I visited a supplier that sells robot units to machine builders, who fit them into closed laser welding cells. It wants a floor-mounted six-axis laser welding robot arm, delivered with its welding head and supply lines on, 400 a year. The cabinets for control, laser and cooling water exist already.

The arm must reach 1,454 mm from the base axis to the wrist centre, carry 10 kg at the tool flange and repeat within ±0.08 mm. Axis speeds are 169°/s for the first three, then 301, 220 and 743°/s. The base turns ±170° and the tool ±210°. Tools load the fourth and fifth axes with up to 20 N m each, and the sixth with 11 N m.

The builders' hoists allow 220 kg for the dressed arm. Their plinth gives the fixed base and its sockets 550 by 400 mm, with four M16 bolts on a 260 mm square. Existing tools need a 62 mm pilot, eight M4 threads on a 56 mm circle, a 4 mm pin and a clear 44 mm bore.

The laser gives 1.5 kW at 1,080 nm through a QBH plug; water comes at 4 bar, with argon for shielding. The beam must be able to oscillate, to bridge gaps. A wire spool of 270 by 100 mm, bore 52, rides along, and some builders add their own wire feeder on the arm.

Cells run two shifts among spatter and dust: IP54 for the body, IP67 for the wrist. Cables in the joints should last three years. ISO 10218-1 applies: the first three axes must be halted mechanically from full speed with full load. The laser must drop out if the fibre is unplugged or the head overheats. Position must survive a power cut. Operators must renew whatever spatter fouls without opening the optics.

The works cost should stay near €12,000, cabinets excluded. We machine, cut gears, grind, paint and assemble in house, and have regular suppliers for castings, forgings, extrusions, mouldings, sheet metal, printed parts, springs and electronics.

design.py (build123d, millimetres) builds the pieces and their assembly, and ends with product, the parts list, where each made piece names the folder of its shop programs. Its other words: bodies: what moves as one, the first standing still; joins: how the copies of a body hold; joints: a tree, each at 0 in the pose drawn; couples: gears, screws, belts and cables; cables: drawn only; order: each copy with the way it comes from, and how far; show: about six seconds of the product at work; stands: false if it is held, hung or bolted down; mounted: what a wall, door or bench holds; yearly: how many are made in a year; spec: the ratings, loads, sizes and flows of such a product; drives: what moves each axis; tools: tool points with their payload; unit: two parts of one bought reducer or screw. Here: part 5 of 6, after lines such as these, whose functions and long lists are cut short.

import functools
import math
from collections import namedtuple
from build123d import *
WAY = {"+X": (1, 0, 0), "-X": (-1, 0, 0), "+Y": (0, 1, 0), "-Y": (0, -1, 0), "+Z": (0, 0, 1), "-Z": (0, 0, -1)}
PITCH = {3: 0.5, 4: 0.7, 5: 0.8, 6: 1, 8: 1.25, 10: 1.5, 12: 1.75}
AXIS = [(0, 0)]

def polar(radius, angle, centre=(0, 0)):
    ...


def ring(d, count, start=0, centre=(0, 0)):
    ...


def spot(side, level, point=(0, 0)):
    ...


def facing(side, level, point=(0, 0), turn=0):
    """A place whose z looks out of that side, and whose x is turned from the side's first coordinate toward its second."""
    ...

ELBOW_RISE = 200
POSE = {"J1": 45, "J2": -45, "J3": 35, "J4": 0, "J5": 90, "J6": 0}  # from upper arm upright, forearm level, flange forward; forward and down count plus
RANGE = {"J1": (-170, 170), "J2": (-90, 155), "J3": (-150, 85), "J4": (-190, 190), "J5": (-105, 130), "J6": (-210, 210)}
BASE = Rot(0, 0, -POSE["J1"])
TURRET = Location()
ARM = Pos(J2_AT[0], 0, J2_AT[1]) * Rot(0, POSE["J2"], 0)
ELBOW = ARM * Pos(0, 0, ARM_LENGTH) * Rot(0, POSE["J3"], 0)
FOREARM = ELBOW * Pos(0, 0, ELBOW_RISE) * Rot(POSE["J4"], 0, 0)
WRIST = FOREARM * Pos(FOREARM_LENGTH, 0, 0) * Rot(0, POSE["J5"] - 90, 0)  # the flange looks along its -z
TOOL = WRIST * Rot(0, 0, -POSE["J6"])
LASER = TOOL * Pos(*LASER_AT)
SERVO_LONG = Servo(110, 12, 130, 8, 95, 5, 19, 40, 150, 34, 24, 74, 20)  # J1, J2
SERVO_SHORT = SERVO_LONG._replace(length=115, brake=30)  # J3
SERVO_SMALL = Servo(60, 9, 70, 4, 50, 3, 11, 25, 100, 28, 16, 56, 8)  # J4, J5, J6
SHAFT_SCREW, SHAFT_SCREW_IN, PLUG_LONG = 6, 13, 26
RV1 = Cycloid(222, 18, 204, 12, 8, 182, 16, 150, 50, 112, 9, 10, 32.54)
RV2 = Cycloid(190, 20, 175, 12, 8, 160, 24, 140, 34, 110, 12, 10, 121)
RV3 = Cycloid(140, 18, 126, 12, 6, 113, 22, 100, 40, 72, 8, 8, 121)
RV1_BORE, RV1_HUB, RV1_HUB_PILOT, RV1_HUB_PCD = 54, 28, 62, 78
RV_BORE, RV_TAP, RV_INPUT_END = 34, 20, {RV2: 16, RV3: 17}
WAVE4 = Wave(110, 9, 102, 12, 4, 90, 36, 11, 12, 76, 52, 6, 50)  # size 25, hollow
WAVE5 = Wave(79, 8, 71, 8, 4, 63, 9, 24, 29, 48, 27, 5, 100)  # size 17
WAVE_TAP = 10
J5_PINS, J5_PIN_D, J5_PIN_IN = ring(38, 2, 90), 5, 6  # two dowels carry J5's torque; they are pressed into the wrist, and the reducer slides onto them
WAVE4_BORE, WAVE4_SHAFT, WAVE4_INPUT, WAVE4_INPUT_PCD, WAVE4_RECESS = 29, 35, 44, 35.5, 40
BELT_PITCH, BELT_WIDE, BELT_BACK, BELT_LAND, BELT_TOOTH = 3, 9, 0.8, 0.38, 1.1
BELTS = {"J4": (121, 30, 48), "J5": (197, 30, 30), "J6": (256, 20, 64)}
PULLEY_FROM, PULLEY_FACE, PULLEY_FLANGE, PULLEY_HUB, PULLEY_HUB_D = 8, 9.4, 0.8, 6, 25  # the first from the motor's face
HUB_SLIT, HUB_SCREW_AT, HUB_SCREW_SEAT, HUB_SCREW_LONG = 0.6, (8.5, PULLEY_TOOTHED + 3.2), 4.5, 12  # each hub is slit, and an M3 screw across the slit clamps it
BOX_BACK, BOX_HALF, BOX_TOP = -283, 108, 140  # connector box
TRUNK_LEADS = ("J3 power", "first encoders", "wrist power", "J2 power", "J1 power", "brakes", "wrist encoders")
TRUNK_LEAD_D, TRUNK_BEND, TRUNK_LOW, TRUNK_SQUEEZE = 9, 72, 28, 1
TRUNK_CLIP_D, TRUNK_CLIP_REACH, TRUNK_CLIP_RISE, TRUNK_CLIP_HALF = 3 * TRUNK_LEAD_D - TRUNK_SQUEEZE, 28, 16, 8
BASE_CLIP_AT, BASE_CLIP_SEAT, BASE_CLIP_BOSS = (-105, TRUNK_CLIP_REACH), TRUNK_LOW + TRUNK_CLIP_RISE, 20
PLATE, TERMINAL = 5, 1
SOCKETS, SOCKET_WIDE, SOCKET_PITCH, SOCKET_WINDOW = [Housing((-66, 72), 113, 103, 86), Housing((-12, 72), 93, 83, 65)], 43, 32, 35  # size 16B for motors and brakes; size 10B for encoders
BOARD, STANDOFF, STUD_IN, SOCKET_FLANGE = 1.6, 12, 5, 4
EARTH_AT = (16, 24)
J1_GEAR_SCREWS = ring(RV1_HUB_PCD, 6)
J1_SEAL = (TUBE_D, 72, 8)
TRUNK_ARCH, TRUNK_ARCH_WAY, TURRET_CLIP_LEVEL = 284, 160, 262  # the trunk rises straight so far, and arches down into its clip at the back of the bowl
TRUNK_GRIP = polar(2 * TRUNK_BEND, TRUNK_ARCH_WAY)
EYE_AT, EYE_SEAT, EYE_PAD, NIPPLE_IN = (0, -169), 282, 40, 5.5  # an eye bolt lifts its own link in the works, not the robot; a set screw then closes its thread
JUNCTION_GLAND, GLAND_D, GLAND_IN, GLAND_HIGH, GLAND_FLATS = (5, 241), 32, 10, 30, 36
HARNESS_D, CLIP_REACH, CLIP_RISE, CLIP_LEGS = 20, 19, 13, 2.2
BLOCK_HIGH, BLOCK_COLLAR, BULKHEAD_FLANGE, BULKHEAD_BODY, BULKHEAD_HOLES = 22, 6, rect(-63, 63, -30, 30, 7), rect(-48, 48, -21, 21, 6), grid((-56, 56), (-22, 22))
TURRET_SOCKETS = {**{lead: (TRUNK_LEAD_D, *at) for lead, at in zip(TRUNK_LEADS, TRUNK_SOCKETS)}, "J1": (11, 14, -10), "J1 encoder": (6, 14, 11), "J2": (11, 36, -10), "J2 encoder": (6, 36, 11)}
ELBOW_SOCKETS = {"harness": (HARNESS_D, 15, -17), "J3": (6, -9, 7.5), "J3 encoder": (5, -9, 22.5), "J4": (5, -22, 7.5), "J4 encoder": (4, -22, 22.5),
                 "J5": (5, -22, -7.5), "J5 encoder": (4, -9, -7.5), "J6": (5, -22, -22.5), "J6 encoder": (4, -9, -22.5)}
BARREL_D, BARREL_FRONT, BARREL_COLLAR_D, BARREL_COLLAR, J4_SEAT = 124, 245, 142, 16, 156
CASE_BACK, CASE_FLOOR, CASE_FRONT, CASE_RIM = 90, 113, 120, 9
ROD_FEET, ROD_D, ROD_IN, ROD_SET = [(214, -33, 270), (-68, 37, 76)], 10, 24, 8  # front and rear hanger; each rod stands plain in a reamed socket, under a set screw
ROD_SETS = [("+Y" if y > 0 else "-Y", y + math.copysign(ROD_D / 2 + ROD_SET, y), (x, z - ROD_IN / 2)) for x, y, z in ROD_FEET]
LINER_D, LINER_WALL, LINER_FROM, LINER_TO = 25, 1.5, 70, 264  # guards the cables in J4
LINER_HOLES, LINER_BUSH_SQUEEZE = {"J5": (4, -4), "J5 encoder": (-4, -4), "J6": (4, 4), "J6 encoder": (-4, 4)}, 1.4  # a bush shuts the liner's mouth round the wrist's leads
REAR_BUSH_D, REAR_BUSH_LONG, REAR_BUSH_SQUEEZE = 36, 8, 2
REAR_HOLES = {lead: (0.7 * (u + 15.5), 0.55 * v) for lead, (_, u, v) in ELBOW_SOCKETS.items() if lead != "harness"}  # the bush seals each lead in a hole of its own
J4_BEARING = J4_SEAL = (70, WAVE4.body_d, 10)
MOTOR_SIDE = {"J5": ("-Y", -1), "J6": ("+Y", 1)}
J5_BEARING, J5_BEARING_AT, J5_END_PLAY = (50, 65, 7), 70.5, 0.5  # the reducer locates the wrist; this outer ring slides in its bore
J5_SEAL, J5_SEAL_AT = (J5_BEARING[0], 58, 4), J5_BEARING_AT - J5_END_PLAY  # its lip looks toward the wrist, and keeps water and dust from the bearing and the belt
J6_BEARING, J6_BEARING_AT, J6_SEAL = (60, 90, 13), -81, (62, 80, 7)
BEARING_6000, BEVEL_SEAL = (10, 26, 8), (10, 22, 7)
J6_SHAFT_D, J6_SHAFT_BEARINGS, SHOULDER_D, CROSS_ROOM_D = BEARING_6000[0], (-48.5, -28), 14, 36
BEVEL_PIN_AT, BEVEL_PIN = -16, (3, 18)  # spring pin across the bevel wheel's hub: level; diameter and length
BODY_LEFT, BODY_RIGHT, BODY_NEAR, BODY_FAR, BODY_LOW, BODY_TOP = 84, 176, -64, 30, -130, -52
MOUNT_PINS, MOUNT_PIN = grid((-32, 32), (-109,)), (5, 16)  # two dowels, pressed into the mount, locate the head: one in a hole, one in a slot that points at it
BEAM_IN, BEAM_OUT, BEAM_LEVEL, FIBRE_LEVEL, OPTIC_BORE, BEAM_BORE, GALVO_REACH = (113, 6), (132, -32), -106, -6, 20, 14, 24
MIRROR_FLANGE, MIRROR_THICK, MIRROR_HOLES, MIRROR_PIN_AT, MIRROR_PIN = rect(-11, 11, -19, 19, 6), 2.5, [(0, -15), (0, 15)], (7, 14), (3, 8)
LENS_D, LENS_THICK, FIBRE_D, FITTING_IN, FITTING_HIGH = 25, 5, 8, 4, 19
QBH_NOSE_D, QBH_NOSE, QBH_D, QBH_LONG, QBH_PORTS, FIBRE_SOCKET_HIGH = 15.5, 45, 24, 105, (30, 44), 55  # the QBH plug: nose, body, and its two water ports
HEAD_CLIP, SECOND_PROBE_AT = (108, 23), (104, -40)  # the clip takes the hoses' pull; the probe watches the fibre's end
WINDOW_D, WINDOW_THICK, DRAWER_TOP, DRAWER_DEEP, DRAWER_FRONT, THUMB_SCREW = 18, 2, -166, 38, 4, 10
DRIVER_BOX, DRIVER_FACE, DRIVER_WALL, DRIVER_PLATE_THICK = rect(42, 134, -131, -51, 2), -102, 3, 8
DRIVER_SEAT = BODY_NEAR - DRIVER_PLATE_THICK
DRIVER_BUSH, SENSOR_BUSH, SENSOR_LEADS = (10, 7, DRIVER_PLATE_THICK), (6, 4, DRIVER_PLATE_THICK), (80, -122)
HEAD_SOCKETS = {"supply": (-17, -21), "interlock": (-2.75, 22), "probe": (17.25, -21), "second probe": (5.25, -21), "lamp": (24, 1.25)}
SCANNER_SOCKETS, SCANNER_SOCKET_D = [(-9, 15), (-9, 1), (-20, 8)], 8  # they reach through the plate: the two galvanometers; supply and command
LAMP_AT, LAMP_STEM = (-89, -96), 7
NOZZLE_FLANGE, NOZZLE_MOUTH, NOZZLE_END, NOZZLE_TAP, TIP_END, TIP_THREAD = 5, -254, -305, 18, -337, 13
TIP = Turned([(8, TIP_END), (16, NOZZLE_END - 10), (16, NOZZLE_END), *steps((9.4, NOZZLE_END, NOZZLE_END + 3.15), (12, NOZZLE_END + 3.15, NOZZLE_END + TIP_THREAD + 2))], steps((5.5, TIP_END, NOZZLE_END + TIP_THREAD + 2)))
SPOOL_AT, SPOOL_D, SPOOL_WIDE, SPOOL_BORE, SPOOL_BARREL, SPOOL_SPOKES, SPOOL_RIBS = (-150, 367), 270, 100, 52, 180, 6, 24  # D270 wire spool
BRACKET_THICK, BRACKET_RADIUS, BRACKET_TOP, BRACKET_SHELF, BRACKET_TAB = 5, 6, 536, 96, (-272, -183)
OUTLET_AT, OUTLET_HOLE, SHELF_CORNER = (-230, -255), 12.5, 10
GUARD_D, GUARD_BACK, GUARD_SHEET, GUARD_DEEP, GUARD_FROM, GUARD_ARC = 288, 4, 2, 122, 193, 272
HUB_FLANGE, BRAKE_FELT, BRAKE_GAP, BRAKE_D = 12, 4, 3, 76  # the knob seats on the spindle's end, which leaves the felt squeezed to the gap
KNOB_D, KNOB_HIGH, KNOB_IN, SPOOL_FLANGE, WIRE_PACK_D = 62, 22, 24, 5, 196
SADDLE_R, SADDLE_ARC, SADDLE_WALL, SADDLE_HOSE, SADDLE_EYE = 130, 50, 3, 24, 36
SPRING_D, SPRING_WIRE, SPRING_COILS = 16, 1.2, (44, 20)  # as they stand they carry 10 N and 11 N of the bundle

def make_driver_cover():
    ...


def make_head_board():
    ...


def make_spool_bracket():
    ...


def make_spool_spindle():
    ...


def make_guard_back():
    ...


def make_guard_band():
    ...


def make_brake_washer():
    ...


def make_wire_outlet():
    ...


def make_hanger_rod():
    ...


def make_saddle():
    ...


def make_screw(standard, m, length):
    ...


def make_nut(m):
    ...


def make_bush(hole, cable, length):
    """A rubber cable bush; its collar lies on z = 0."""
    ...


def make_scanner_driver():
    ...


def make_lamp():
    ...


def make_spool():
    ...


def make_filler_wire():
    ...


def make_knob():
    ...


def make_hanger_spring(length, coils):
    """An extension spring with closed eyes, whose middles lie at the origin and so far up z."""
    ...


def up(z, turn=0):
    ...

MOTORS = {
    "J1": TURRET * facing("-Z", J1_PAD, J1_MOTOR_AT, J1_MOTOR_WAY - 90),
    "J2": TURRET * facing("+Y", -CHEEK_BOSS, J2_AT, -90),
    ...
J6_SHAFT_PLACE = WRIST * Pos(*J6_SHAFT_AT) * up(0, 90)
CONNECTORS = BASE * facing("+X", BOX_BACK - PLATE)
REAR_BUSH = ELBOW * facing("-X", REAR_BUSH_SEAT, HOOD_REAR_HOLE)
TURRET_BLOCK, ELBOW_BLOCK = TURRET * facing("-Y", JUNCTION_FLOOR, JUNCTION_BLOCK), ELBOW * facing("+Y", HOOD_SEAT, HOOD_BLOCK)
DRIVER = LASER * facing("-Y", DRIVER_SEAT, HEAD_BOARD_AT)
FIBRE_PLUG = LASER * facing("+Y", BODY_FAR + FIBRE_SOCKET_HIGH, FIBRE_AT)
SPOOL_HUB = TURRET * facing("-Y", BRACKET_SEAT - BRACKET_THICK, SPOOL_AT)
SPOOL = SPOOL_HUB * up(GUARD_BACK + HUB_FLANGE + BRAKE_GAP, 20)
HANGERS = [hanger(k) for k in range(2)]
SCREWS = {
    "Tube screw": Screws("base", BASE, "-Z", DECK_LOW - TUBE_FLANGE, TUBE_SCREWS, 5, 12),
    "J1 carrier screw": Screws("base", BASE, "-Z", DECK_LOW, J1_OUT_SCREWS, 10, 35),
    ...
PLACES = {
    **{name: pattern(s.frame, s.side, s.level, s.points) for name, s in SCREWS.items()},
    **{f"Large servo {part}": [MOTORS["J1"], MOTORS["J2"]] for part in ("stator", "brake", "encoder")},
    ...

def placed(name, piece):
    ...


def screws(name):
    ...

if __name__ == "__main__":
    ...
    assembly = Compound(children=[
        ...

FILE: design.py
        LASER * facing("+Y", BODY_NEAR, SENSOR_LEADS) * make_bush(*SENSOR_BUSH),  # Sensor bush-1
        DRIVER * up(STANDOFF) * make_head_board(),  # Head board-1
        DRIVER * make_scanner_driver(),  # Scanner driver-1
        LASER * make_driver_cover(),  # Driver cover-1
        LASER * facing("+X", DRIVER_BOX[1][0], LAMP_AT) * make_lamp(),  # Emission lamp-1
        LASER * facing("-X", DRIVER_BOX[1][0] - DRIVER_WALL, LAMP_AT) * make_nut(6),  # Lamp nut-1
        TURRET * make_spool_bracket(),  # Spool bracket-1
        SPOOL_HUB * make_guard_back(),  # Guard back-1
        SPOOL_HUB * up(GUARD_BACK, GUARD_FROM) * make_guard_band(),  # Guard band-1
        SPOOL_HUB * up(GUARD_BACK) * make_spool_spindle(),  # Spool spindle-1
        SPOOL * up(-BRAKE_GAP) * make_brake_washer(),  # Brake washer-1
        SPOOL * make_spool(),  # Spool-1
        SPOOL * make_filler_wire(),  # Filler wire-1
        SPOOL * up(SPOOL_WIDE) * make_knob(),  # Spool knob-1
        TURRET * Pos(*OUTLET_AT, BRACKET_TOP) * make_wire_outlet(),  # Wire outlet-1
        TURRET * facing("-Z", BRACKET_TOP - BRACKET_THICK, OUTLET_AT) * make_nut(12),  # Outlet nut-1
        *placed("Hanger rod", make_hanger_rod()),  # Hanger rod
        *placed("Rod set screw", make_screw("ISO4026", 6, ROD_SET)),  # Rod set screw
        *placed("Saddle", make_saddle()),  # Saddle
        ELBOW * HANGERS[0][2] * make_hanger_spring(HANGERS[0][3], SPRING_COILS[0]),  # Front spring-1
        ELBOW * HANGERS[1][2] * make_hanger_spring(HANGERS[1][3], SPRING_COILS[1]),  # Rear spring-1
        *screws("Tube screw"),  # Tube screw
        *screws("J1 carrier screw"),  # J1 carrier screw
        *screws("Base clip screw"),  # Base clip screw
        *screws("Connector plate screw"),  # Connector plate screw
        *screws("Socket screw"),  # Socket screw
        *screws("Battery board screw"),  # Battery board screw
        *screws("Battery screw"),  # Battery screw
        *screws("Earth screw"),  # Earth screw
        *screws("Centre gear screw"),  # Centre gear screw
        *screws("Pinion set screw"),  # Pinion set screw
        *screws("J1 case screw"),  # J1 case screw
        *screws("J1 motor screw"),  # J1 motor screw
        *screws("J2 case screw"),  # J2 case screw
        *screws("J2 motor screw"),  # J2 motor screw
        *screws("J2 stop screw"),  # J2 stop screw
        *screws("Junction screw"),  # Junction screw
        *screws("Turret block screw"),  # Turret block screw
        *screws("Turret clip screw"),  # Turret clip screw
        *screws("Trunk bracket screw"),  # Trunk bracket screw
        *screws("Bracket screw"),  # Bracket screw
        *screws("Spindle screw"),  # Spindle screw
        *screws("J2 input screw"),  # J2 input screw
        *screws("J2 carrier screw"),  # J2 carrier screw
        *screws("J3 carrier screw"),  # J3 carrier screw
        *screws("Clip screw"),  # Clip screw
        *screws("J3 input screw"),  # J3 input screw
        *screws("J3 case screw"),  # J3 case screw
        *screws("J3 plate screw"),  # J3 plate screw
        *screws("J3 motor screw"),  # J3 motor screw
        *screws("J3 stop screw"),  # J3 stop screw
        *screws("Neck cover screw"),  # Neck cover screw
        *screws("J4 case screw"),  # J4 case screw
        *screws("J4 motor screw"),  # J4 motor screw
        *screws("Belt cover screw"),  # Belt cover screw
        *screws("Hood screw"),  # Hood screw
        *screws("Elbow block screw"),  # Elbow block screw
        *screws("Pad plate screw"),  # Pad plate screw
        *screws("Rear pad screw"),  # Rear pad screw
        *screws("Front pad screw"),  # Front pad screw
        *screws("J4 pulley screw"),  # J4 pulley screw
        *screws("J4 output screw"),  # J4 output screw
        *screws("Root screw"),  # Root screw
        *screws("Throat screw"),  # Throat screw
        *screws("J5 case screw"),  # J5 case screw
        *screws("J5 motor screw"),  # J5 motor screw
        *screws("J5 plate screw"),  # J5 plate screw
        *screws("J5 cover screw"),  # J5 cover screw
        *screws("J6 motor screw"),  # J6 motor screw
        *screws("J6 plate screw"),  # J6 plate screw
        *screws("J6 cover screw"),  # J6 cover screw
        *screws("J5 output screw"),  # J5 output screw
        *screws("Trunnion screw"),  # Trunnion screw
        *screws("Cap screw"),  # Cap screw
        *screws("Cartridge set screw"),  # Cartridge set screw
        *screws("Wrist lid screw"),  # Wrist lid screw
        *screws("J6 gear screw"),  # J6 gear screw
        *screws("Tool screw"),  # Tool screw
        *screws("Mount screw"),  # Mount screw
        *screws("Collimator screw"),  # Collimator screw
        *screws("Fibre socket screw"),  # Fibre socket screw
        *screws("First mirror screw"),  # First mirror screw
        *screws("Second mirror screw"),  # Second mirror screw
        *screws("Head clip screw"),  # Head clip screw
        *screws("Blanking screw"),  # Blanking screw
        *screws("Focus set screw"),  # Focus set screw
        *screws("Scanner driver screw"),  # Scanner driver screw
        *screws("First galvo screw"),  # First galvo screw
        *screws("Second galvo screw"),  # Second galvo screw
        *screws("Block screw"),  # Block screw
        *screws("Nozzle screw"),  # Nozzle screw
        *screws("Probe cover screw"),  # Probe cover screw
        *screws("Guide arm screw"),  # Guide arm screw
        *screws("Guide clamp screw"),  # Guide clamp screw
        *screws("Guide set screw"),  # Guide set screw
        *screws("Shield screw"),  # Shield screw
        *screws("Driver plate screw"),  # Driver plate screw
        *screws("Head board screw"),  # Head board screw
        *screws("Upper cover screw"),  # Upper cover screw
        *screws("Lower cover screw"),  # Lower cover screw
    ])


# ---------------------------------------------------------------- product
def copies(*names):
    """Every copy of those pieces; a name that ends in its number stands for that copy alone."""
    return [copy for name in names for copy in ([name] if name[-2:-1] == "-" else [f"{name}-{k + 1}" for k in range(len(PLACES.get(name, [0])))])]


def point(frame, *at):
    return [round(v, 3) for v in (frame * Pos(*at)).position]


def heading(frame, way):
    way = Vector(WAY.get(way, way)).normalized()
    return [round(v, 5) for v in (frame * Pos(way)).position - frame.position]


def put(frame, side, travel, *names):
    return {"put": [name for name in names if name[0] == "@"] or copies(*names), "from": heading(frame, side), "travel": travel}


def fasten(name, travel=0):
    return put(SCREWS[name].frame, SCREWS[name].side, travel or SCREWS[name].length + 20, name)


def clamp_hub(k):
    return put(PLACES["Hub screw"][k - 1], "+Z", 40, f"Hub screw-{k}")


def group(name, first, *later):
    return {"group": name, "steps": [{"put": copies(*first)}, *later]}


def hinge(name, on, moves, frame, side, at=(0, 0, 0), **more):
    reach = {"range": [end - POSE[name] for end in RANGE[name]]} if name in RANGE else {}
    return {"name": name, "type": "hinge", "on": on, "moves": moves, "at": point(frame, *at), "axis": heading(frame, side), **reach, **more}


def thread(m, side, level, length, points=AXIS, male=False, pitch=0):
    """Threads that start at that level and run into the piece from that side."""
    return [{"male": male, "d": m, "pitch": pitch or PITCH[m], "from": list(spot(side, level, p)), "to": list(spot(side, level, p) - Vector(WAY[side]) * length)} for p in points]


def made(folder, material, finish, **more):
    return {"folder": folder, "material": material, "finish": finish, **more}


def bought(name, material, finish, grams, threads=(), **more):
    return {"bought": name, "material": material, "finish": finish, "grams": grams, **({"threads": threads} if threads else {}), **more}


def servo_pieces(name, servo, rating, grams):
    what = f"AC servo motor, {servo.frame} frame, {rating} at 3000 rpm, {4500 if servo is SERVO_SMALL else 3500} rpm at most, 220 V, with {'' if servo is SERVO_SMALL else 'shaft oil seal, '}24 V spring brake and 17-bit absolute encoder"
    small = servo is SERVO_SMALL
    return {
        f"{name} stator": bought(what, "aluminium and laminated steel", BLACK, round(0.56 * grams), small and thread(servo.screw, "+Z", 0, servo.flange, ring(servo.pcd, 4, 45))),
        f"{name} rotor": bought(what, "steel", "steel", round(0.24 * grams), not small and thread(SHAFT_SCREW, "+Z", servo.shaft_long, SHAFT_SCREW_IN)),
        f"{name} brake": bought(what, "steel", BLACK, round(0.16 * grams)),
        f"{name} encoder": bought(what, "aluminium", "#26262a paint", round(0.04 * grams)),
    }


def cycloid_pieces(joint, unit, rating, grams):
    what = f"cycloidal reducer, {rating}, {unit.ratio}:1, with main bearings and seal"
    return {
        f"{joint} reducer case": bought(what, "steel", "blackened steel", grams[0]),
        f"{joint} reducer carrier": bought(what, "steel", "steel", grams[1], thread(unit.out_screw, "+Z", unit.out, RV_TAP, ring(unit.out_pcd, unit.out_count))),
        f"{joint} reducer input": bought(what, "steel", "steel", grams[2], unit is RV1 and thread(5, "-Z", -RV1_HUB, 10, J1_GEAR_SCREWS)),
    }


def wave_pieces(joint, unit, size, grams):
    what = f"strain wave reducer, size {size}, {unit.ratio}:1, with crossed roller bearing"
    return {
        f"{joint} reducer case": bought(what, "steel", "blackened steel", grams[0]),
        f"{joint} flexspline": bought(what, "steel", "steel", grams[1], thread(unit.out_screw, "+Z", unit.out, WAVE_TAP, ring(unit.out_pcd, 6))),
        f"{joint} wave generator": bought(what, "steel", "steel", grams[2], unit is WAVE4 and thread(3, "-Z", CASE_FRONT - PULLEY_FROM - J4_SEAT, 7, ring(WAVE4_INPUT_PCD, 6))),
    }


def bearing_pieces(name, kind, size, grams):
    return {f"{name} {part}": bought("{} {} x {} x {}".format(kind, *size), "bearing steel", "ground steel", grams / 2) for part in ("inner", "outer")}


def pulley_piece(teeth, bore, side, grams):
    hub = bore != WAVE4_BORE and thread(3, "+Y", -HUB_SLIT / 2, HUB_SCREW_LONG - HUB_SCREW_SEAT + 1, [HUB_SCREW_AT])
    return bought(f"timing pulley HTD 3M, {teeth} teeth, for a belt {BELT_WIDE} wide, {side} flange, {'clamp hub, D ' if hub else ''}bore {bore}", "aluminium 7075-T6", "aluminium", grams, hub)


def servo(name, k):
    return [f"{name} {part}-{k}" for part in ("stator", "rotor", "brake", "encoder")]


def fixed_parts(name, k):
    return [copy for copy in servo(name, k) if "rotor" not in copy]


RED, BLACK, PALE, DARK = "#e3170f paint", "#1b1b1d paint", "#e9e7e2 paint", "#4a4a50 paint"
IRON, DUCTILE, CAST_AL, AL, STEEL, ALLOY, BRASS = "cast iron", "ductile iron", "aluminium A356", "aluminium 6061-T6", "mild steel S235", "alloy steel 42CrMo4", "brass C360"
URETHANE, RED_RUBBER = "cast polyurethane", "#c8261c rubber"
FITTING = "push-in fitting M5, 6 mm tube, straight, 10 bar"

PIECES = {
    "Base": made("base", IRON, RED),
    "J1 tube": made("j1_tube", "steel C45", "steel"),
    "J1 stop pin": made("j1_stop_pin", "structural steel S355", "steel"),
    "J1 stop sleeve": made("j1_stop_sleeve", URETHANE, RED_RUBBER),
    "J2 stop pad": made("j2_stop_pad", URETHANE, RED_RUBBER),
    "J3 stop pad": made("j3_stop_pad", URETHANE, RED_RUBBER),
    "Connector plate": made("connector_plate", STEEL, BLACK),
    "Battery board": made("battery_board", "FR4", "green plastic"),
    "Centre gear": made("centre_gear", ALLOY, "steel"),
    "J1 pinion": made("j1_pinion", ALLOY, "steel"),
    "Turret": made("turret", DUCTILE, RED),
    "Junction cover": made("junction_cover", STEEL, RED),
    "Trunk bracket": made("trunk_bracket", STEEL, BLACK),
    "Upper arm": made("upper_arm", DUCTILE, RED),
    "Elbow": made("elbow", CAST_AL, RED),
    "J3 motor plate": made("j3_motor_plate", "steel C45", "blackened steel"),
    "Neck cover": made("neck_cover", STEEL, BLACK),
    "Pad plate": made("pad_plate", STEEL, BLACK),
    "Feeder pad": made("feeder_pad", "phenolic laminate", "#b98a62 plastic"),
    "Hood": made("hood", CAST_AL, RED),
    "Belt cover": made("belt_cover", CAST_AL, RED),
    "J4 liner": made("j4_liner", AL, "aluminium"),
    "J4 spindle": made("j4_spindle", "steel C45", "steel"),
    "Forearm": made("forearm", CAST_AL, RED),
    "Throat cover": made("throat_cover", STEEL, RED),
    "Motor plate": made("motor_plate", STEEL, "zinc steel"),
    "J5 cover": made("j5_cover", CAST_AL, RED),
    "J6 cover": made("j6_cover", CAST_AL, RED),
    "Wrist": made("wrist", CAST_AL, RED),
    "Wrist sleeve": made("wrist_sleeve", AL, "aluminium"),
    "Wrist lid": made("wrist_lid", STEEL, RED),
    "Pinion cartridge": made("pinion_cartridge", "steel C45", "steel"),
    "Trunnion": made("trunnion", "steel C45", "steel"),
    "J6 pinion": made("j6_pinion", ALLOY, "steel"),
    "J6 gear": made("j6_gear", ALLOY, "steel"),
    "Wrist cap": made("wrist_cap", AL, "#8d8588 paint"),
    "Flange": made("flange", ALLOY, "steel"),
    "Head mount": made("head_mount", AL, "aluminium"),
    "Head body": made("head_body", AL, DARK),
    "Collimator housing": made("collimator_housing", AL, PALE),
    "Lens block": made("lens_block", AL, "#6d5f66 paint"),
    "Lens ring": made("lens_ring", AL, "aluminium"),
    "Window drawer": made("window_drawer", AL, "aluminium"),
    "Nozzle": made("nozzle", AL, "aluminium"),
    "Nozzle tube": made("nozzle_tube", AL, "aluminium", threads=thread(12, "-Z", NOZZLE_END, NOZZLE_TAP)),
    "Nozzle tip": made("nozzle_tip", "copper", "copper", threads=thread(12, "+Z", TIP.outside[-1][1], TIP_THREAD - 1.15, male=True)),
    "Probe cover": made("probe_cover", "aluminium 5052-H32", "#8f8c96 paint"),
    "Guide arm": made("guide_arm", "aluminium 5052-H32", "aluminium"),
    "Guide clamp": made("guide_clamp", AL, "#b5223a paint"),
    "Guide tube": made("guide_tube", "copper", "copper"),
    "Shield": made("shield", "aluminium 5052-H32", "#2e2e32 paint"),
    "Driver plate": made("driver_plate", AL, "aluminium"),
    "Head board": made("head_board", "FR4", "green plastic"),
    "Driver cover": made("driver_cover", AL, PALE),
    "Spool bracket": made("spool_bracket", STEEL, BLACK),
    "Guard back": made("guard_back", "acrylic", "clear"),
    "Guard band": made("guard_band", "acrylic", "clear"),
    "Spool spindle": made("spool_spindle", AL, "aluminium"),
    "Brake washer": made("brake_washer", "felt", "grey felt"),
    "Wire outlet": made("wire_outlet", BRASS, "brass"),
    "Hanger rod": made("hanger_rod", "stainless steel 304", "stainless steel"),
    "Saddle": made("saddle", "PA12", "#e0a91b plastic"),
    **servo_pieces("Large servo", SERVO_LONG, "1.8 kW, 5.7 N m", 7000),
    **servo_pieces("Elbow servo", SERVO_SHORT, "1 kW, 3.2 N m", 5000),
    **servo_pieces("Small servo", SERVO_SMALL, "200 W, 0.64 N m", 1400),
    **cycloid_pieces("J1", RV1, "hollow, 490 N m", (5200, 8800, 600)),
    **cycloid_pieces("J2", RV2, "600 N m", (2700, 6200, 260)),
    **cycloid_pieces("J3", RV3, "245 N m", (1300, 3100, 330)),
    **wave_pieces("J4", WAVE4, "25 hollow, 39 N m, 98 peak", (760, 390, 320)),
    **wave_pieces("J5", WAVE5, "17 high-torque, with input shaft, 31 N m, 70 peak", (320, 220, 140)),
    **bearing_pieces("J4 bearing", "thin section bearing, C3,", J4_BEARING, 130),
    **bearing_pieces("J5 bearing", "thin section bearing, 2RS, greased for life, C3,", J5_BEARING, 52),
    **bearing_pieces("J6 bearing", "crossed roller bearing", J6_BEARING, 300),
    **{f"Bevel bearing {part}": bought("ball bearing 6000-2Z, greased for life, C3, {} x {} x {}".format(*BEARING_6000), "bearing steel", "ground steel", grams) for part, grams in (("inner", 5), ("outer", 14))},
    **{f"Pinion bearing {part}": {"bought": "BEARING 6000"} for part in ("inner", "outer")},  # open, with C3 clearance
    **{f"{j} seal": bought("rotary shaft seal {} x {} x {}, type A, nbr".format(*size), "rubber", "black rubber", grams) for j, size, grams in (("J1", J1_SEAL, 37), ("J4", J4_SEAL, 55), ("J5", J5_SEAL, 5), ("J6", J6_SEAL, 30), ("Bevel", BEVEL_SEAL, 4.6))},
    **{f"{j} belt": bought(f"timing belt HTD 3M, {BELT_WIDE} wide, endless, {n[0]} teeth", "rubber", "black rubber", round(n[0] / 14), flexible=True) for j, n in BELTS.items()},
    "Pulley 20": pulley_piece(20, SERVO_SMALL.shaft, "outer", 11),
    "Pulley 30": pulley_piece(30, SERVO_SMALL.shaft, "inner", 20),
    "Driven pulley 30": pulley_piece(30, SERVO_SMALL.shaft, "outer", 20),
    "Pulley 48": pulley_piece(48, WAVE4_BORE, "outer", 25),
    "Pulley 64": pulley_piece(64, J6_SHAFT_D, "inner", 71),
    "Bevel wheel": bought("precision bevel gear, module 1.25, 26 teeth, case-hardened, lapped with its pinion, bore 10, with pin hole", "steel", "steel", 30),
    "Bevel pinion": bought("precision bevel pinion shaft, module 1.25, 14 teeth, case-hardened, ground shank 10 with flat", "steel", "steel", 29),
    "Bearing spacer": bought("spacer sleeve 10.1 x 14 x 12.5", "steel", "steel", 7),
    "Cartridge shim": bought("shim ring DIN988 25 x 35 x 0.5", "steel", "steel", 1.8),  # both shims are picked by thickness, for the mesh
    "Bevel shim": bought("precision shim ring 10 x 14 x 0.5", "steel", "steel", 0.3),
    "Core plug": bought("core plug DIN 443, 40", "steel", RED, 14),
    "Beam plug": bought("core plug DIN 443, 14", "steel", "zinc steel", 2),
    "Sleeve O-ring": bought("O-ring 46 x 1.5, nbr", "rubber", "black rubber", 0.3),
    "Window O-ring": bought("O-ring 15 x 1.5, fkm", "rubber", "black rubber", 0.2),
    "Lens O-ring": bought("O-ring 22 x 1.5, fkm", "rubber", "black rubber", 0.2),
    "Drawer screw": bought(f"knurled thumb screw DIN653 M3 x {THUMB_SCREW}", "stainless steel", "stainless steel", 2.7, thread(3, "+Z", 0, THUMB_SCREW, male=True)),
    "Water plug": bought("hexagon socket plug M5 x 5, A4, with thread sealant", "stainless steel", "stainless steel", 0.6, thread(5, "+Z", 0, 5, male=True)),
    "Grease plug": bought("hexagon socket screw plug, M6, self-sealing", "steel", "blackened steel", 4.2, thread(6, "+Z", 0, 6, male=True)),
    "Grease nipple": bought("straight lubricating nipple, M6", "zinc steel", "zinc steel", 3.1, thread(6, "+Z", 0, NIPPLE_IN, male=True)),
    "Harness clip": bought("rubber-lined cable clamp for 20, M6", "zinc steel", "black rubber", 16),
    "Trunk clip": bought(f"rubber-lined cable clamp for {TRUNK_CLIP_D}, M6", "zinc steel", "black rubber", 21),
    "Rear bush": bought("split sealing bush for eight leads of 4 to 6, hole 36, IP65", "rubber", "black rubber", 11),
    "Liner bush": bought("split sealing bush for four leads of 4 to 5, hole 22, IP67", "rubber", "black rubber", 4.5),
    "J4 motor washer": bought("large heavy washer DIN7349 M4, 12 x 1.6, hardened", "steel", "zinc steel", 1.2),
    "Earth terminal": bought("crimp ring terminal, 2.5 mm2, for M4", "copper", "tin", 1.3),
    "Lead bush": bought("rubber cable bush for 7, hole 10", "rubber", "black rubber", 0.6),
    "Sensor bush": bought("rubber cable bush for 4, hole 6", "rubber", "black rubber", 0.25),
    "Power socket": bought("heavy-duty connector, size 16B bulkhead housing with two 3-pole modules of 690 V 40 A, a 20-pole module of 500 V 16 A and earth", "aluminium", "#9a9da0 paint", 240),
    "Socket": bought("heavy-duty connector, size 10B bulkhead housing with keyed 42-pole insert and earth, 250 V 10 A", "aluminium", "#9a9da0 paint", 170),
    "Standoff": bought(f"hexagon standoff M3 x {STANDOFF}, male and female", "brass", "brass", 2.4, thread(3, "+Z", 0, STUD_IN, male=True) + thread(3, "+Z", STANDOFF, STANDOFF - 2)),
    "Battery": bought("encoder battery pack 3.6 V 4.8 Ah, two primary ER14505 cells, with PTC fuse, lead and plug", "plastic", "black plastic", 48),
    "Gland": bought("low-profile cable gland M32 x 1.5, 30 high, with split seal insert for eight leads of 4 to 6, IP65", "PA6", "black plastic", 32, thread(GLAND_D, "+Z", 0, GLAND_IN, male=True, pitch=1.5)),
    "Gland nut": bought("gland lock nut M32 x 1.5", "PA6", "black plastic", 3, thread(GLAND_D, "+Z", 5, 5, pitch=1.5)),
    "Turret connector block": bought("potted bulkhead connector block with twelve keyed round sockets, power contacts 630 V 40 A, IP65", "PA6", "#9a9da0 plastic", 190),
    "Elbow connector block": bought("potted connector block with nine keyed round sockets, power contacts 630 V 20 A, IP65", "PA6", "#9a9da0 plastic", 120),
    **{f"Fibre {part}": bought("QBH fibre connector, 2 kW: receiver with bayonet and interlock contacts, and water-cooled plug", "stainless steel", "stainless steel", grams) for part, grams in (("socket", 230), ("plug", 260))},
    "Fold mirror": bought("45 degree mirror on a flanged mount with a dowel slot, 1080 nm, 20 across", "aluminium", "blackened steel", 24),
    "Galvanometer": bought("galvanometer scanner with position sensor and mirror, 12 mm aperture, 15 V 1 A", "steel", BLACK, 70),
    "Scanner driver": bought("two-axis closed-loop galvanometer amplifier, +15 V and -15 V, 2 A, XY2-100 input, with ready output", "aluminium", "aluminium", 50),
    "Collimating lens": bought("fused silica lens 25 x 5, f 70, coated for 1080 nm", "glass", "clear", 4.4),
    "Focusing lens": bought("fused silica lens 25 x 5, f 200, coated for 1080 nm", "glass", "clear", 4.8),
    "Window": bought("protective window 18 x 2, fused silica, coated for 1080 nm", "glass", "clear", 1.1),
    "Temperature probe": bought("NTC probe 10k, 4 x 10", "stainless steel", "stainless steel", 1),
    "Emission lamp": bought("red LED signal lamp 24 V 0.5 W, M6 stem", "PC", "#c0283c plastic", 11, thread(6, "+Z", 0, LAMP_STEM, male=True)),
    "Hose fitting": bought(FITTING, "brass", "nickel", 11, thread(5, "+Z", 0, FITTING_IN, male=True)),
    "Wire fitting": bought(FITTING, "brass", "brass", 11, thread(5, "+Z", 0, FITTING_IN, male=True)),
    "Spool": bought("wire spool D270, 100 wide, bore 52", "PS", "#e6dab0 plastic", 780),
    "Filler wire": bought("filler wire ER308L, 1.0, wound", "stainless steel", "stainless steel", 2600),
    "Spool knob": bought("lobed knob 62 with M10 x 24 stud", "PA6", "black plastic", 85, thread(10, "+Z", 0, KNOB_IN, male=True)),
    "Front spring": bought("extension spring 1.2 x 16, 44 coils, free length 84 over its eyes", "spring steel", "blackened steel", 19),
    "Rear spring": bought("extension spring 1.2 x 16, 20 coils, free length 55 over its eyes", "spring steel", "zinc steel", 9),
    "Tool pin": {"bought": "ISO2338 4x10"},
    "Mount pin": {"bought": "ISO2338 {}x{}".format(*MOUNT_PIN)},
    "Mirror pin": {"bought": "ISO2338 {}x{}".format(*MIRROR_PIN)},
    "J5 pin": {"bought": f"ISO2338 {J5_PIN_D}x{2 * J5_PIN_IN}"},
    "Bevel pin": bought("slotted spring pin {} x {}, heavy duty, ISO 8752".format(*BEVEL_PIN), "spring steel", "blackened steel", 0.5),
    "Pad washer": {"bought": "ISO7089 M6"},
    "Stop washer": {"bought": "ISO7089 M4"},
    "Lamp nut": {"bought": "ISO4035 M6"},
    "Outlet nut": {"bought": "ISO4035 M12"},
    "Rod set screw": {"bought": f"ISO4026 M6x{ROD_SET}"},
    "Hub screw": {"bought": f"ISO4762 M3x{HUB_SCREW_LONG}", "finish": "blackened steel"},
    **{name: {"bought": f"{s.standard} M{s.m}x{s.length}", "finish": "blackened steel"} for name, s in SCREWS.items()},
}

BODIES = {
    "base": ["Base"],
    "turret": ["Turret", "J1 reducer case", "J1 seal", *fixed_parts("Large servo", 1), *fixed_parts("Large servo", 2), "J2 reducer case", "Grease nipple-1", "Grease nipple-2", "Grease plug-1", "Grease plug-2", "Junction cover", "Gland-1", "Gland nut-1", "Turret connector block", "Trunk bracket", "Trunk clip-2",
               "Spool bracket", "Guard back", "Guard band", "Spool spindle", "Brake washer", "Spool knob", "Wire outlet", "Outlet nut", "J2 stop pad", *copies("Stop washer")[:2]],
    "J1 input": ["J1 reducer input", "Centre gear"],
    "J1 rotor": ["Large servo rotor-1", "J1 pinion"],
    "J2 rotor": ["Large servo rotor-2", "J2 reducer input"],
    "spool": ["Spool", "Filler wire"],
    "upper arm": ["Upper arm", "J2 reducer carrier", "J3 reducer carrier", *copies("Core plug")[:2], *copies("Harness clip")[:2]],
    "elbow": ["Elbow", "J3 reducer case", "J3 motor plate", *fixed_parts("Elbow servo", 1), "Grease nipple-3", "Grease plug-3", "Neck cover", "Pad plate", "Feeder pad", "Pad washer", "Elbow connector block", "Hood", "Gland-2", "Gland nut-2", "Core plug-3", "J4 motor washer", "Rear bush", "Belt cover", "J4 liner", "Liner bush", *fixed_parts("Small servo", 1),
              "J3 stop pad", *copies("Stop washer")[2:], "J4 belt", "J4 reducer case", "J4 bearing outer", "J4 seal", "Hanger rod", "Rod set screw", "Saddle", "Front spring", "Rear spring"],  # springs and saddles swing freely with the bundle
    "J3 rotor": ["Elbow servo rotor", "J3 reducer input"],
    "J4 input": ["J4 wave generator", "Pulley 48"],
    "J4 rotor": ["Small servo rotor-1", "Pulley 30-1", "Hub screw-1"],
    "forearm": ["Forearm", "J4 flexspline", "J4 spindle", "J4 bearing inner", "Throat cover", "Motor plate", *fixed_parts("Small servo", 2), *fixed_parts("Small servo", 3), "J5 belt", "J6 belt", "J5 cover", "J6 cover", "J5 reducer case", "J5 bearing outer", "J5 seal"],
    "J5 input": ["J5 wave generator", "Driven pulley 30", "Hub screw-3"],
    "J5 rotor": ["Small servo rotor-2", "Pulley 30-2", "Hub screw-2"],
    "J6 rotor": ["Small servo rotor-3", "Pulley 20", "Hub screw-4"],
    "wrist": ["Wrist", "J5 flexspline", "J5 pin", "Wrist sleeve", "Wrist lid", "Pinion cartridge", "Cartridge shim", "Grease nipple-4", "Grease plug-4", "Trunnion", "Bevel seal", "J5 bearing inner", "Bevel bearing outer", "Pinion bearing outer", "J6 bearing outer", "Wrist cap", "J6 seal"],
    "J6 input": ["Bevel pinion", "Bevel bearing inner", "Bevel shim", "Pulley 64", "Hub screw-5"],
    "J6 shaft": ["J6 pinion", "Pinion bearing inner", "Bearing spacer", "Bevel wheel", "Bevel pin"],

    "tool": ["Flange", "J6 bearing inner", "J6 gear", "Sleeve O-ring", "Tool pin", "Head mount", "Head body", "Beam plug", "Collimator housing", "Fibre socket", "Fold mirror", "Collimating lens", "Galvanometer", "Lens block", "Focusing lens", "Window", "Window O-ring", "Nozzle", "Nozzle tip",
             "Mount pin", "Mirror pin", "Fibre plug", "Water plug", "Lens ring", "Lens O-ring", "Window drawer", "Drawer screw", "Nozzle tube", "Scanner driver", "Harness clip-3",
             "Hose fitting", "Wire fitting", "Temperature probe", "Probe cover", "Guide arm", "Guide clamp", "Guide tube", "Shield", "Driver plate", "Lead bush", "Sensor bush", "Head board", "Driver cover", "Emission lamp", "Lamp nut", *copies("Standoff")[4:]],
}

# The reducers' screws are of class 12.9. Screws, core plugs and the stop pin go in with locking compound, and the faces round the grease rooms and under the covers with liquid gasket
# The trunk's leads are drawn up the J1 tube one by one, and their two clips are tightened with J1 at its zero, where they lie untwisted
# Each belt slides over the open side of its first pulley, and the second pulley slides into it; the motor is then drawn back in its slots
# Last, each grease room is filled through its nipple until grease comes out at its plug
ORDER = [
    {"put": ["Base-1"]},
    put(BASE, "-Z", 230, "J1 tube"), fasten("Tube screw", 100), put(BASE, "+Z", 110, "J1 stop pin"), put(BASE, "+Z", 30, "J1 stop sleeve"),
    group("connectors", ["Connector plate"], put(CONNECTORS, "-Z", 40, "Power socket", "Socket"), fasten("Socket screw", 40), put(CONNECTORS, "+Z", 30, *copies("Standoff")[:4]), put(CONNECTORS, "+Z", 30, "Battery board"), fasten("Battery board screw"),
          put(CONNECTORS, "+Z", 30, "Battery"), fasten("Battery screw"), put(CONNECTORS, "+Z", 30, "Earth terminal"), fasten("Earth screw")),
    put(BASE, "-X", 50, "@connectors"), fasten("Connector plate screw", 50),
    group("J1 reducer", ["J1 reducer case", "J1 reducer carrier", "J1 reducer input"], put(TURRET, "+Z", 30, "Centre gear"), fasten("Centre gear screw")),
    group("turret", ["Turret"], put(TURRET, "-Z", 70, "J1 seal"), put(TURRET, "-Z", 70, "@J1 reducer"), fasten("J1 case screw", 70)),
    put(TURRET, "+Z", 140, "@turret"), fasten("J1 carrier screw", 120), put(BASE, "-Z", 70, "Trunk clip-1"), fasten("Base clip screw", 70),
    group("trunk bracket", ["Trunk bracket"], put(TURRET, "-X", 30, "Trunk clip-2"), fasten("Turret clip screw", 50)),
    put(TURRET, "+Z", 400, "@trunk bracket"), fasten("Trunk bracket screw", 400), put(TURRET, "+Z", 400, "Grease nipple-1", "Grease plug-1"),
    group("J1 motor", servo("Large servo", 1), put(TURRET, "-Z", 40, "J1 pinion"), fasten("Pinion set screw", 60)),
    put(TURRET, "+Z", 420, "@J1 motor"), fasten("J1 motor screw", 390),
    put(TURRET, "+Y", 240, "J2 reducer case", "J2 reducer carrier", "J2 reducer input"), fasten("J2 case screw", 200),
    put(TURRET, "-Y", 240, *servo("Large servo", 2)), fasten("J2 motor screw", 220), put(TURRET, "-Y", 220, "Grease nipple-2", "Grease plug-2"), fasten("J2 input screw", 210), fasten("Turret eye plug", 330),
    put(TURRET, "+Y", 60, "J2 stop pad"), put(TURRET, "+Y", 30, *copies("Stop washer")[:2]), fasten("J2 stop screw"),
    put(TURRET, "+Y", 80, "Turret connector block"), fasten("Turret block screw", 70),
    group("junction", ["Junction cover"], put(TURRET, "+Y", 30, "Gland-1"), put(TURRET, "-Y", 20, "Gland nut-1")),
    put(TURRET, "+Y", 30, "@junction"), fasten("Junction screw", 40),
    group("upper arm", ["Upper arm"], put(ARM, "+Y", 30, *copies("Core plug")[:2], *copies("Harness clip")[:2]), fasten("Clip screw", 40)),
    put(ARM, "+Y", 200, "@upper arm"), fasten("J2 carrier screw", 190),
    group("J4 motor", servo("Small servo", 1), put(ELBOW, "-X", 30, "Pulley 30-1"), clamp_hub(1)),
    group("belt cover", ["Belt cover"], put(ELBOW, "+X", 30, "J4 liner"), put(ELBOW, "-X", 20, "Liner bush")),
    group("hood", ["Hood"], put(ELBOW, "-Z", 30, "Gland-2"), put(ELBOW, "+Z", 20, "Gland nut-2"), put(ELBOW, "-X", 20, "Rear bush")),
    group("elbow", ["Elbow"],
          put(ELBOW, "+Y", 100, "J3 reducer case", "J3 reducer carrier", "J3 reducer input"), fasten("J3 case screw", 60), put(ELBOW, "-Y", 170, "J3 motor plate", "Neck cover"), fasten("J3 plate screw", 170), fasten("Neck cover screw", 150),
          put(ELBOW, "-Y", 190, *servo("Elbow servo", 1)), fasten("J3 motor screw", 170), fasten("J3 input screw"), put(ELBOW, "-X", 20, "Grease nipple-3", "Grease plug-3"),
          put(ELBOW, "+Y", 60, "J3 stop pad"), put(ELBOW, "+Y", 30, *copies("Stop washer")[2:]), fasten("J3 stop screw"),
          put(ELBOW, "-X", 260, "J4 reducer case", "J4 flexspline", "J4 wave generator"), fasten("J4 case screw", 250), put(ELBOW, "+X", 90, "J4 spindle"), fasten("J4 output screw", 100), put(ELBOW, "+X", 40, "J4 bearing inner", "J4 bearing outer"), put(ELBOW, "+X", 30, "J4 seal"),
          put(ELBOW, "+X", 170, "@J4 motor"), put(ELBOW, "-X", 220, "J4 motor washer"), fasten("J4 motor screw", 220), put(ELBOW, "-X", 220, "J4 belt"), put(ELBOW, "-X", 220, "Pulley 48"), fasten("J4 pulley screw", 220),
          put(ELBOW, "-X", 360, "@belt cover"), fasten("Belt cover screw", 190),
          put(ELBOW, "+Z", 180, "Pad plate"), fasten("Pad plate screw", 190), put(ELBOW, "+Z", 170, "Feeder pad"), put(ELBOW, "+Z", 170, "Pad washer"), fasten("Rear pad screw", 200), fasten("Front pad screw"), put(ELBOW, "+Y", 40, "Elbow connector block", "Core plug-3"), fasten("Elbow block screw"), put(ELBOW, "+Y", 40, "@hood"), fasten("Hood screw", 140)),
    put(ELBOW, "-Y", 60, "@elbow"), fasten("J3 carrier screw", 180), fasten("Elbow eye plug"),
    put(FOREARM, "+X", 40, "Forearm"), fasten("Root screw", 460), put(FOREARM, "+X", 260, "Throat cover"), fasten("Throat screw", 270), put(FOREARM, "+Y", 40, "J5 seal"),
    group("flange", ["Flange"], put(TOOL, "+Z", 30, "J6 bearing inner", "J6 bearing outer"), put(TOOL, "+Z", 10, "Sleeve O-ring"), put(TOOL, "+Z", 20, "J6 gear"), fasten("J6 gear screw"), put(TOOL, "-Z", 20, "Tool pin")),
    group("wrist", ["Wrist"], put(WRIST, "-Y", 40, "J5 pin"), put(WRIST, "-Z", 40, "@flange"), put(WRIST, "-Z", 30, "Wrist cap"), fasten("Cap screw"), put(WRIST, "-Z", 30, "J6 seal"), put(WRIST, "+X", 30, "Grease nipple-4", "Grease plug-4")),
    put(FOREARM, "+X", 120, "@wrist"), put(FOREARM, "-Y", 70, "J5 reducer case", "J5 flexspline", "J5 wave generator"), fasten("J5 case screw", 40), fasten("J5 output screw", 150), put(WRIST, "+Z", 140, "Wrist sleeve"),
    group("J6 shaft", ["Pinion cartridge"], put(WRIST, "-Z", 20, "Pinion bearing inner-1", "Pinion bearing outer-1"), put(WRIST, "+Z", 40, "Bearing spacer"), put(WRIST, "+Z", 20, "Pinion bearing inner-2", "Pinion bearing outer-2"),
          put(WRIST, "-Z", 50, "J6 pinion"), put(WRIST, "+Z", 20, "Bevel wheel"), put(J6_SHAFT_PLACE, "+X", 30, "Bevel pin")),
    put(WRIST, "+Z", 160, "Cartridge shim"), put(WRIST, "+Z", 160, "@J6 shaft"), fasten("Cartridge set screw", 50),
    group("bevel pinion", ["Bevel pinion"], put(WRIST, "+Y", 50, "Bevel shim"), put(WRIST, "+Y", 50, "Bevel bearing inner-1", "Bevel bearing outer-1")),
    group("trunnion", ["Trunnion"], put(WRIST, "-Y", 20, "J5 bearing inner", "J5 bearing outer"), put(WRIST, "-Y", 50, "@bevel pinion"), put(WRIST, "+Y", 40, "Bevel seal"), put(WRIST, "+Y", 30, "Bevel bearing inner-2", "Bevel bearing outer-2")),
    put(WRIST, "+Y", 50, "@trunnion"), fasten("Trunnion screw", 50), put(WRIST, "+Z", 60, "Wrist lid"), fasten("Wrist lid screw", 60),
    *[step for k, (j, (side, _)) in enumerate(MOTOR_SIDE.items(), 1) for step in (
        group(f"{j} motor", servo("Small servo", k + 1), put(FOREARM, side, 30, f"Motor plate-{k}"), fasten(f"{j} motor screw", 40)), put(FOREARM, side, 150, f"@{j} motor"), fasten(f"{j} plate screw", 40))],
    *[step for j, first, second, hubs in (("J5", "Pulley 30-2", "Driven pulley 30", (2, 3)), ("J6", "Pulley 64", "Pulley 20", (5, 4))) for side in [MOTOR_SIDE[j][0]] for step in (
        put(FOREARM, side, 30, first), put(FOREARM, side, 30, f"{j} belt"), put(FOREARM, side, 30, second), *map(clamp_hub, hubs), put(FOREARM, side, 30, f"{j} cover"), fasten(f"{j} cover screw"))],
    put(TOOL, "-Z", 30, "Head mount"), fasten("Tool screw", 40), put(TOOL, "+X", 30, "Mount pin"),
    group("collimator", ["Collimator housing"], put(TOOL, "-X", 20, "Mirror pin-1"), put(TOOL, "-X", 40, "Fold mirror-1"), fasten("First mirror screw"), *(put(TOOL, "-Z", 30, name) for name in ("Collimating lens", "Lens O-ring-1", "Lens ring-1")),
          put(TOOL, "+Y", 20, "Fibre socket", "Temperature probe-2", "Harness clip-3"), fasten("Fibre socket screw", 70), fasten("Head clip screw", 70)),
    group("drawer", ["Window drawer"], put(TOOL, "+Z", 20, "Window-1"), put(TOOL, "+Z", 20, "Window O-ring-1")),
    group("lens block", ["Lens block"], *(put(TOOL, "+Z", 30, name) for name in ("Window-2", "Window O-ring-2", "Focusing lens", "Lens O-ring-2", "Lens ring-2")), put(TOOL, "-X", 20, *copies("Hose fitting")[:2]), put(TOOL, "+Y", 20, *copies("Hose fitting")[2:5]),
          put(TOOL, "-Y", 20, "Temperature probe-1"), put(TOOL, "-Y", 20, "Probe cover"), fasten("Probe cover screw")),
    group("wire guide", ["Guide clamp"], put(TOOL, "+Z", 20, "Wire fitting-3"), put(TOOL, "-Y", 20, "Guide arm"), fasten("Guide clamp screw"), put(TOOL, "-Z", 50, "Guide tube"), fasten("Guide set screw")),
    group("driver cover", ["Driver cover"], put(TOOL, "+X", 20, "Emission lamp"), put(TOOL, "-X", 10, "Lamp nut")),
    group("head", ["Head body"], put(TOOL, "+X", 50, "Mirror pin-2", "Water plug"), put(TOOL, "+X", 70, "Fold mirror-2"), fasten("Second mirror screw", 50), put(TOOL, "+Y", 20, *copies("Hose fitting")[5:]),
          put(TOOL, "-Y", 10, "Beam plug-1"), put(TOOL, "+X", 10, "Beam plug-2"), put(TOOL, "+Y", 40, "Galvanometer-1"), fasten("First galvo screw"), put(TOOL, "-Z", 40, "Galvanometer-2"), fasten("Second galvo screw"),
          put(TOOL, "+Z", 20, "Wire fitting-1"), put(TOOL, "-Z", 30, "Wire fitting-2"), put(TOOL, "+Z", 40, "@collimator"), fasten("Collimator screw", 120), put(TOOL, "-Z", 40, "@lens block"), fasten("Block screw"),
          put(TOOL, "+Y", 90, "@drawer"), put(TOOL, "+Y", 60, "Drawer screw"), put(TOOL, "-Z", 30, "Nozzle"), fasten("Nozzle screw", 120), put(TOOL, "-Z", 50, "Nozzle tube"), fasten("Focus set screw"),
          put(TOOL, "-Z", 20, "Nozzle tip"), put(TOOL, "-Y", 60, "@wire guide"), fasten("Guide arm screw"), put(TOOL, "+X", 20, "Shield"), fasten("Shield screw"), fasten("Blanking screw"),
          put(TOOL, "-Y", 20, "Driver plate"), fasten("Driver plate screw"), put(TOOL, "-Y", 30, "Scanner driver"), fasten("Scanner driver screw"), put(TOOL, "+Y", 12, "Lead bush", "Sensor bush"), put(TOOL, "-Y", 20, *copies("Standoff")[4:]), put(TOOL, "-Y", 20, "Head board"), fasten("Head board screw"), put(TOOL, "-Y", 40, "@driver cover"), fasten("Upper cover screw"), fasten("Lower cover screw")),
    put(TOOL, "+X", 60, "@head"), fasten("Mount screw", 140), put(TOOL, "+Y", 70, "Fibre plug"),
    group("guard", ["Guard back"], put(TURRET, "-Y", 20, "Guard band")),
    group("spool holder", ["Spool bracket"], put(TURRET, "+Z", 50, "Wire outlet"), put(TURRET, "-Z", 40, "Outlet nut"), put(TURRET, "-Y", 140, "@guard"), put(TURRET, "-Y", 140, "Spool spindle"), fasten("Spindle screw"), put(TURRET, "-Y", 130, "Brake washer")),
    put(TURRET, "-Y", 60, "@spool holder"), fasten("Bracket screw", 150),
    group("spool", ["Spool"], {"put": ["Filler wire-1"], "in_place": "wound"}),
    put(TURRET, "-Y", 130, "@spool"), put(TURRET, "-Y", 50, "Spool knob"),
    *[step for k, spring in ((1, "Front spring"), (2, "Rear spring")) for step in (
        group(f"hanger {k}", [f"Hanger rod-{k}"], put(ELBOW, "-Z", 30, f"Saddle-{k}"), {"put": copies(spring), "in_place": "opened"}), put(ELBOW, "+Z", 60, f"@hanger {k}"), put(ELBOW, ROD_SETS[k - 1][0], 20, f"Rod set screw-{k}"))],
]


def cable(d, finish, *runs):
    """Each run is a body, a frame, and points in that frame, each with its direction."""
    return {"d": d, "finish": finish, "through": [[name, point(frame, *at), heading(frame, way)] for name, frame, *points in runs for at, way in points]}


def bend(at, way, toward, radius, angle=90):
    """Points of a cable that starts there along one way and bends toward another."""
    way, toward = (Vector(WAY.get(w, w)).normalized() for w in (way, toward))
    count = math.ceil(angle / 30)
    return [(tuple(Vector(at) + (way * sin + toward * (1 - cos)) * radius), tuple(way * cos + toward * sin)) for k in range(count + 1) for cos, sin in [polar(1, angle * k / count)]]


def plugs(frame, name, unit, side=0):
    """Where the power lead and the encoder lead end on a servo: on the plugs' outer faces, or on those to one side."""
    half, levels = unit.frame / 2, (unit.brake - unit.length + PLUG_LONG / 2, -unit.length - unit.cap / 2)
    if side:
        return [(name, frame, ((half + out, side * wide, z), (0, -side, 0))) for out, wide, z in zip((4, 1), (half / 3, half / 4), levels)]
    return [(name, frame, ((half + out, 0, z), "-X")) for out, z in zip((unit.plug, unit.plug / 2), levels)]


def in_turret(lead, way):
    return "turret", TURRET_BLOCK, ((*TURRET_SOCKETS[lead][1:], BLOCK_HIGH - 2), way)


def in_elbow(lead, way):
    return "elbow", ELBOW_BLOCK, ((*ELBOW_SOCKETS[lead][1:], BLOCK_HIGH - 2), way)


def in_fitting(name, k, way):
    return "tool", PLACES[name][k], *[((0, 0, z), way) for z in (FITTING_HIGH - 4, FITTING_HIGH)][::WAY[way][2]]


def in_fibre_plug(k, way):
    return "tool", FIBRE_PLUG, *[((0, y, QBH_PORTS[k]), way) for y in (QBH_D - 4, QBH_D)][::WAY[way][1]]


def in_scanner_driver(k):
    return "tool", DRIVER, *(((*SCANNER_SOCKETS[k], -DRIVER_PLATE_THICK - out), "+Z") for out in (60, 2))


def over_saddle(k, high=0):
    lean = math.radians(SADDLE_ARC / 2)
    ends = [((s * SADDLE_R * math.sin(lean), 0, SADDLE_R * (math.cos(lean) - 1)), (1, 0, -s * math.tan(lean))) if not high else ((s * 24, 0, high), "+X") for s in (-1, 1)]
    return "elbow", PLACES["Saddle"][k], ends[0], ((0, 0, high), "+X"), ends[1]


LEAD, COLD, WARM = "black rubber", "#2a58a8 plastic", "#d4622a plastic"
PLUGS = {f"{j}{lead}": plug for j, *where in (("J1", "turret", SERVO_LONG), ("J2", "turret", SERVO_LONG), ("J3", "elbow", SERVO_SHORT), ("J4", "elbow", SERVO_SMALL), ("J5", "forearm", SERVO_SMALL, 1), ("J6", "forearm", SERVO_SMALL, -1))
         for lead, plug in zip(("", " encoder"), plugs(MOTORS[j], *where))}
HARNESS_BEND, ELBOW_LOOP, FIBRE_BEND = 66, 80, 150
FIBRE_END, FIBRE_SLACK = BODY_FAR + FIBRE_SOCKET_HIGH + QBH_LONG, 150  # the fibre runs straight so far from its plug, which gives its loop the length for the wrist's travel
TRUNK_SILL, TRUNK_FAN = ((-146, 0, 38), (1, 0, -0.6)), 1.3  # where the trunk leaves the connector box, and how far it spreads at the base's sockets
TRUNK_TAIL = (1, 1, 0), 45, 115  # its fixed bend from the turret's clip toward the block: way, radius, angle
BUNDLE_END = ((600, 14, 104), (1, 0.2, -0.25))
TAIL_AT, TAIL_END = (HEAD_CLIP[0] - CLIP_REACH, BODY_FAR + CLIP_RISE), HEAD_CLIP[1] - 10


def alongside(middle, off):
    """Points of a lead that starts so far off a bundle's middle, and keeps its place through the bends."""
    ways = [Vector(way).normalized() for _, way in middle]
    for (at, _), before, way in zip(middle, ways[:1] + ways, ways):
        off = off - (before + way) * off.dot(way) / (1 + before.dot(way))
        yield tuple(Vector(at) + off), tuple(way)


def trunk_lead(lead, u, v):
    """From its socket to the base's clip; then free, up the J1 tube and over a slack arch, to the turret's clip; and on to the block."""
    socket = SOCKETS["encoders" in lead]
    low = [TRUNK_SILL, *(((BASE_CLIP_AT[0] + s * TRUNK_CLIP_HALF, 0, TRUNK_LOW), WAY["+X"]) for s in (-1, 1)), *bend((-TRUNK_BEND, 0, TRUNK_LOW), "+X", "+Z", TRUNK_BEND)]
    high = [*bend((0, 0, TRUNK_ARCH), "+Z", polar(1, TRUNK_ARCH_WAY), TRUNK_BEND, 180), ((*TRUNK_GRIP, TURRET_CLIP_LEVEL + TRUNK_CLIP_HALF), WAY["-Z"]), *bend((*TRUNK_GRIP, TURRET_CLIP_LEVEL - TRUNK_CLIP_HALF), "-Z", *TRUNK_TAIL)]
    points = list(alongside(low + high, Plane((0, 0, 0), WAY["+Y"], TRUNK_SILL[1]).from_local_coords((u, v))))
    start = (BOX_BACK - PLATE + 16, socket.at[0] + TRUNK_FAN * u, socket.at[1] + TRUNK_FAN * v), "+X"
    return cable(TRUNK_LEAD_D, LEAD, ("base", BASE, start, *points[:len(low)]), ("turret", TURRET, *points[len(low):]), in_turret(lead, "-Z"))


def turret_lead(lead, *points):
    """From the turret's block, across the bowl to a motor."""
    return cable(TURRET_SOCKETS[lead][0], LEAD, in_turret(lead, "+Z"), ("turret", TURRET, *points), PLUGS[lead])


def hood_lead(lead, *runs):
    """From the elbow's block, through its own hole in the rear bush to a motor."""
    return cable(ELBOW_SOCKETS[lead][0], LEAD, in_elbow(lead, "+Z"), ("elbow", REAR_BUSH, *(((*REAR_HOLES[lead], z), "+Z") for z in (-REAR_BUSH_LONG, 36))), *runs, PLUGS[lead])


def wrist_lead(lead, *last):
    """A torsion-rated lead: round the belt cover, through its own hole in the liner's bush, and along J4's bore."""
    u, v = LINER_HOLES[lead]
    z = ELBOW_RISE + v
    return hood_lead(lead, ("elbow", ELBOW, ((42 + u, 72, z + 6), "-Y"), ((42 + u, 26, z), "-Y"), ((LINER_FROM - 2, u, z), "+X")), ("forearm", FOREARM, ((LINER_TO, u, v), "+X"), *last))


def elbow_lead(lead, *last):
    """Behind the neck to the near side, beside the others."""
    u, v = REAR_HOLES[lead]
    return hood_lead(lead, ("elbow", ELBOW, ((62 - u, 70, 168 - v), (0, -1, -0.4)), ((62 - u, -20, 151 - v), (0, -1, -0.2)), *last))


def from_tail(k, *points):
    """One of the five hoses and leads that leave the sleeve under the head's clip."""
    at = polar(5.8, 72 * k, TAIL_AT)
    return "tool", LASER, ((*at, TAIL_END), "-Z"), ((*at, FIBRE_LEVEL - 24), "-Z"), *points


def through_plate(k):
    x, z = polar(1.1, 120 * k, SENSOR_LEADS)
    return "tool", LASER, ((x, BODY_NEAR, z), "-Y"), ((x, DRIVER_SEAT - STANDOFF - 6, z), "-Y")


def head_lead(socket, *runs):
    """Thin cores that end in their socket on the head board."""
    return cable(1.6, LEAD, *runs, ("tool", DRIVER, ((*HEAD_SOCKETS[socket], STANDOFF + BOARD + 6), "-Z")))


# Supply, all from the cabinet, where each rail has its fuse or breaker, through the base's two sockets:
#   motors: three-phase, 220 V, from six servo drives; the trunk's four power leads, turret block, then each motor's power lead; for J3 to J6 by the arm's harness and the elbow block
#     J1 and J2 8.5 A (25 peak) on 2.5 mm2 and 40 A contacts; J3 5 A (15 peak) on 1.5 mm2, J4 to J6 1.6 A (5 peak) on 0.5 mm2, on contacts of 16 A or more
#   brakes: 24 V, 0.9 A (J1 to J3) and 0.3 A (J4 to J6), from the drives' brake outputs; the trunk's brake lead, then a pair in each motor's power lead; six poles and two returns in the power socket
#   encoders: 5 V, 0.15 A each, with their serial data, from the drives; 3.6 V from the battery board when the cabinet is off; the trunk's two encoder leads (J1 to J3, and the wrist's), then each encoder's own
#   stop: the pendant's and the stations' buttons open the cabinet's two stop relays, which cut the drives' power and the laser, and let the brakes close
#   earth: from the power socket to the earth screw, and on to each motor's frame
# Through the bundle, from the cabinet of the 1.5 kW laser: the fibre; shielding gas; water, through the fibre's plug, the head's body and the lens block in turn; and two leads:
#   scan lead: +15 V and -15 V, 2 A, the XY2-100 command and the ready signal of the scanner driver; from it each galvanometer's lead carries coil current and position feedback
#   head lead: 24 V, 0.2 A, for the head board and its two temperature probes; the reset; the laser's emission output, for the lamp;
#     and two separate floating loops, either of which stops the laser when it opens: the board's relay, and the fibre socket's contacts
# The wire's liner runs in the bundle from a feeder on the floor; the spool set and the elbow's pads serve a feeder on the arm, which is not fitted.
CABLES = [
    # The trunk's leads are PUR torsion cable for robots, rated 360 degrees a metre each way and for bends of 6 diameters; between the clips they are greased and never tied, so that J1 twists their whole length
    *(trunk_lead(lead, *at) for lead, at in zip(TRUNK_LEADS, AXIS + ring(2 * TRUNK_LEAD_D, 6))),
    cable(4, "#7fae2a plastic", ("base", CONNECTORS, ((SOCKETS[0].at[0], 36, 16), "+Z"), ((-46, 28, 35), (1, -0.3, 0)), ((EARTH_AT[0] - 13, EARTH_AT[1], PLATE + 2.3), "+X"))),
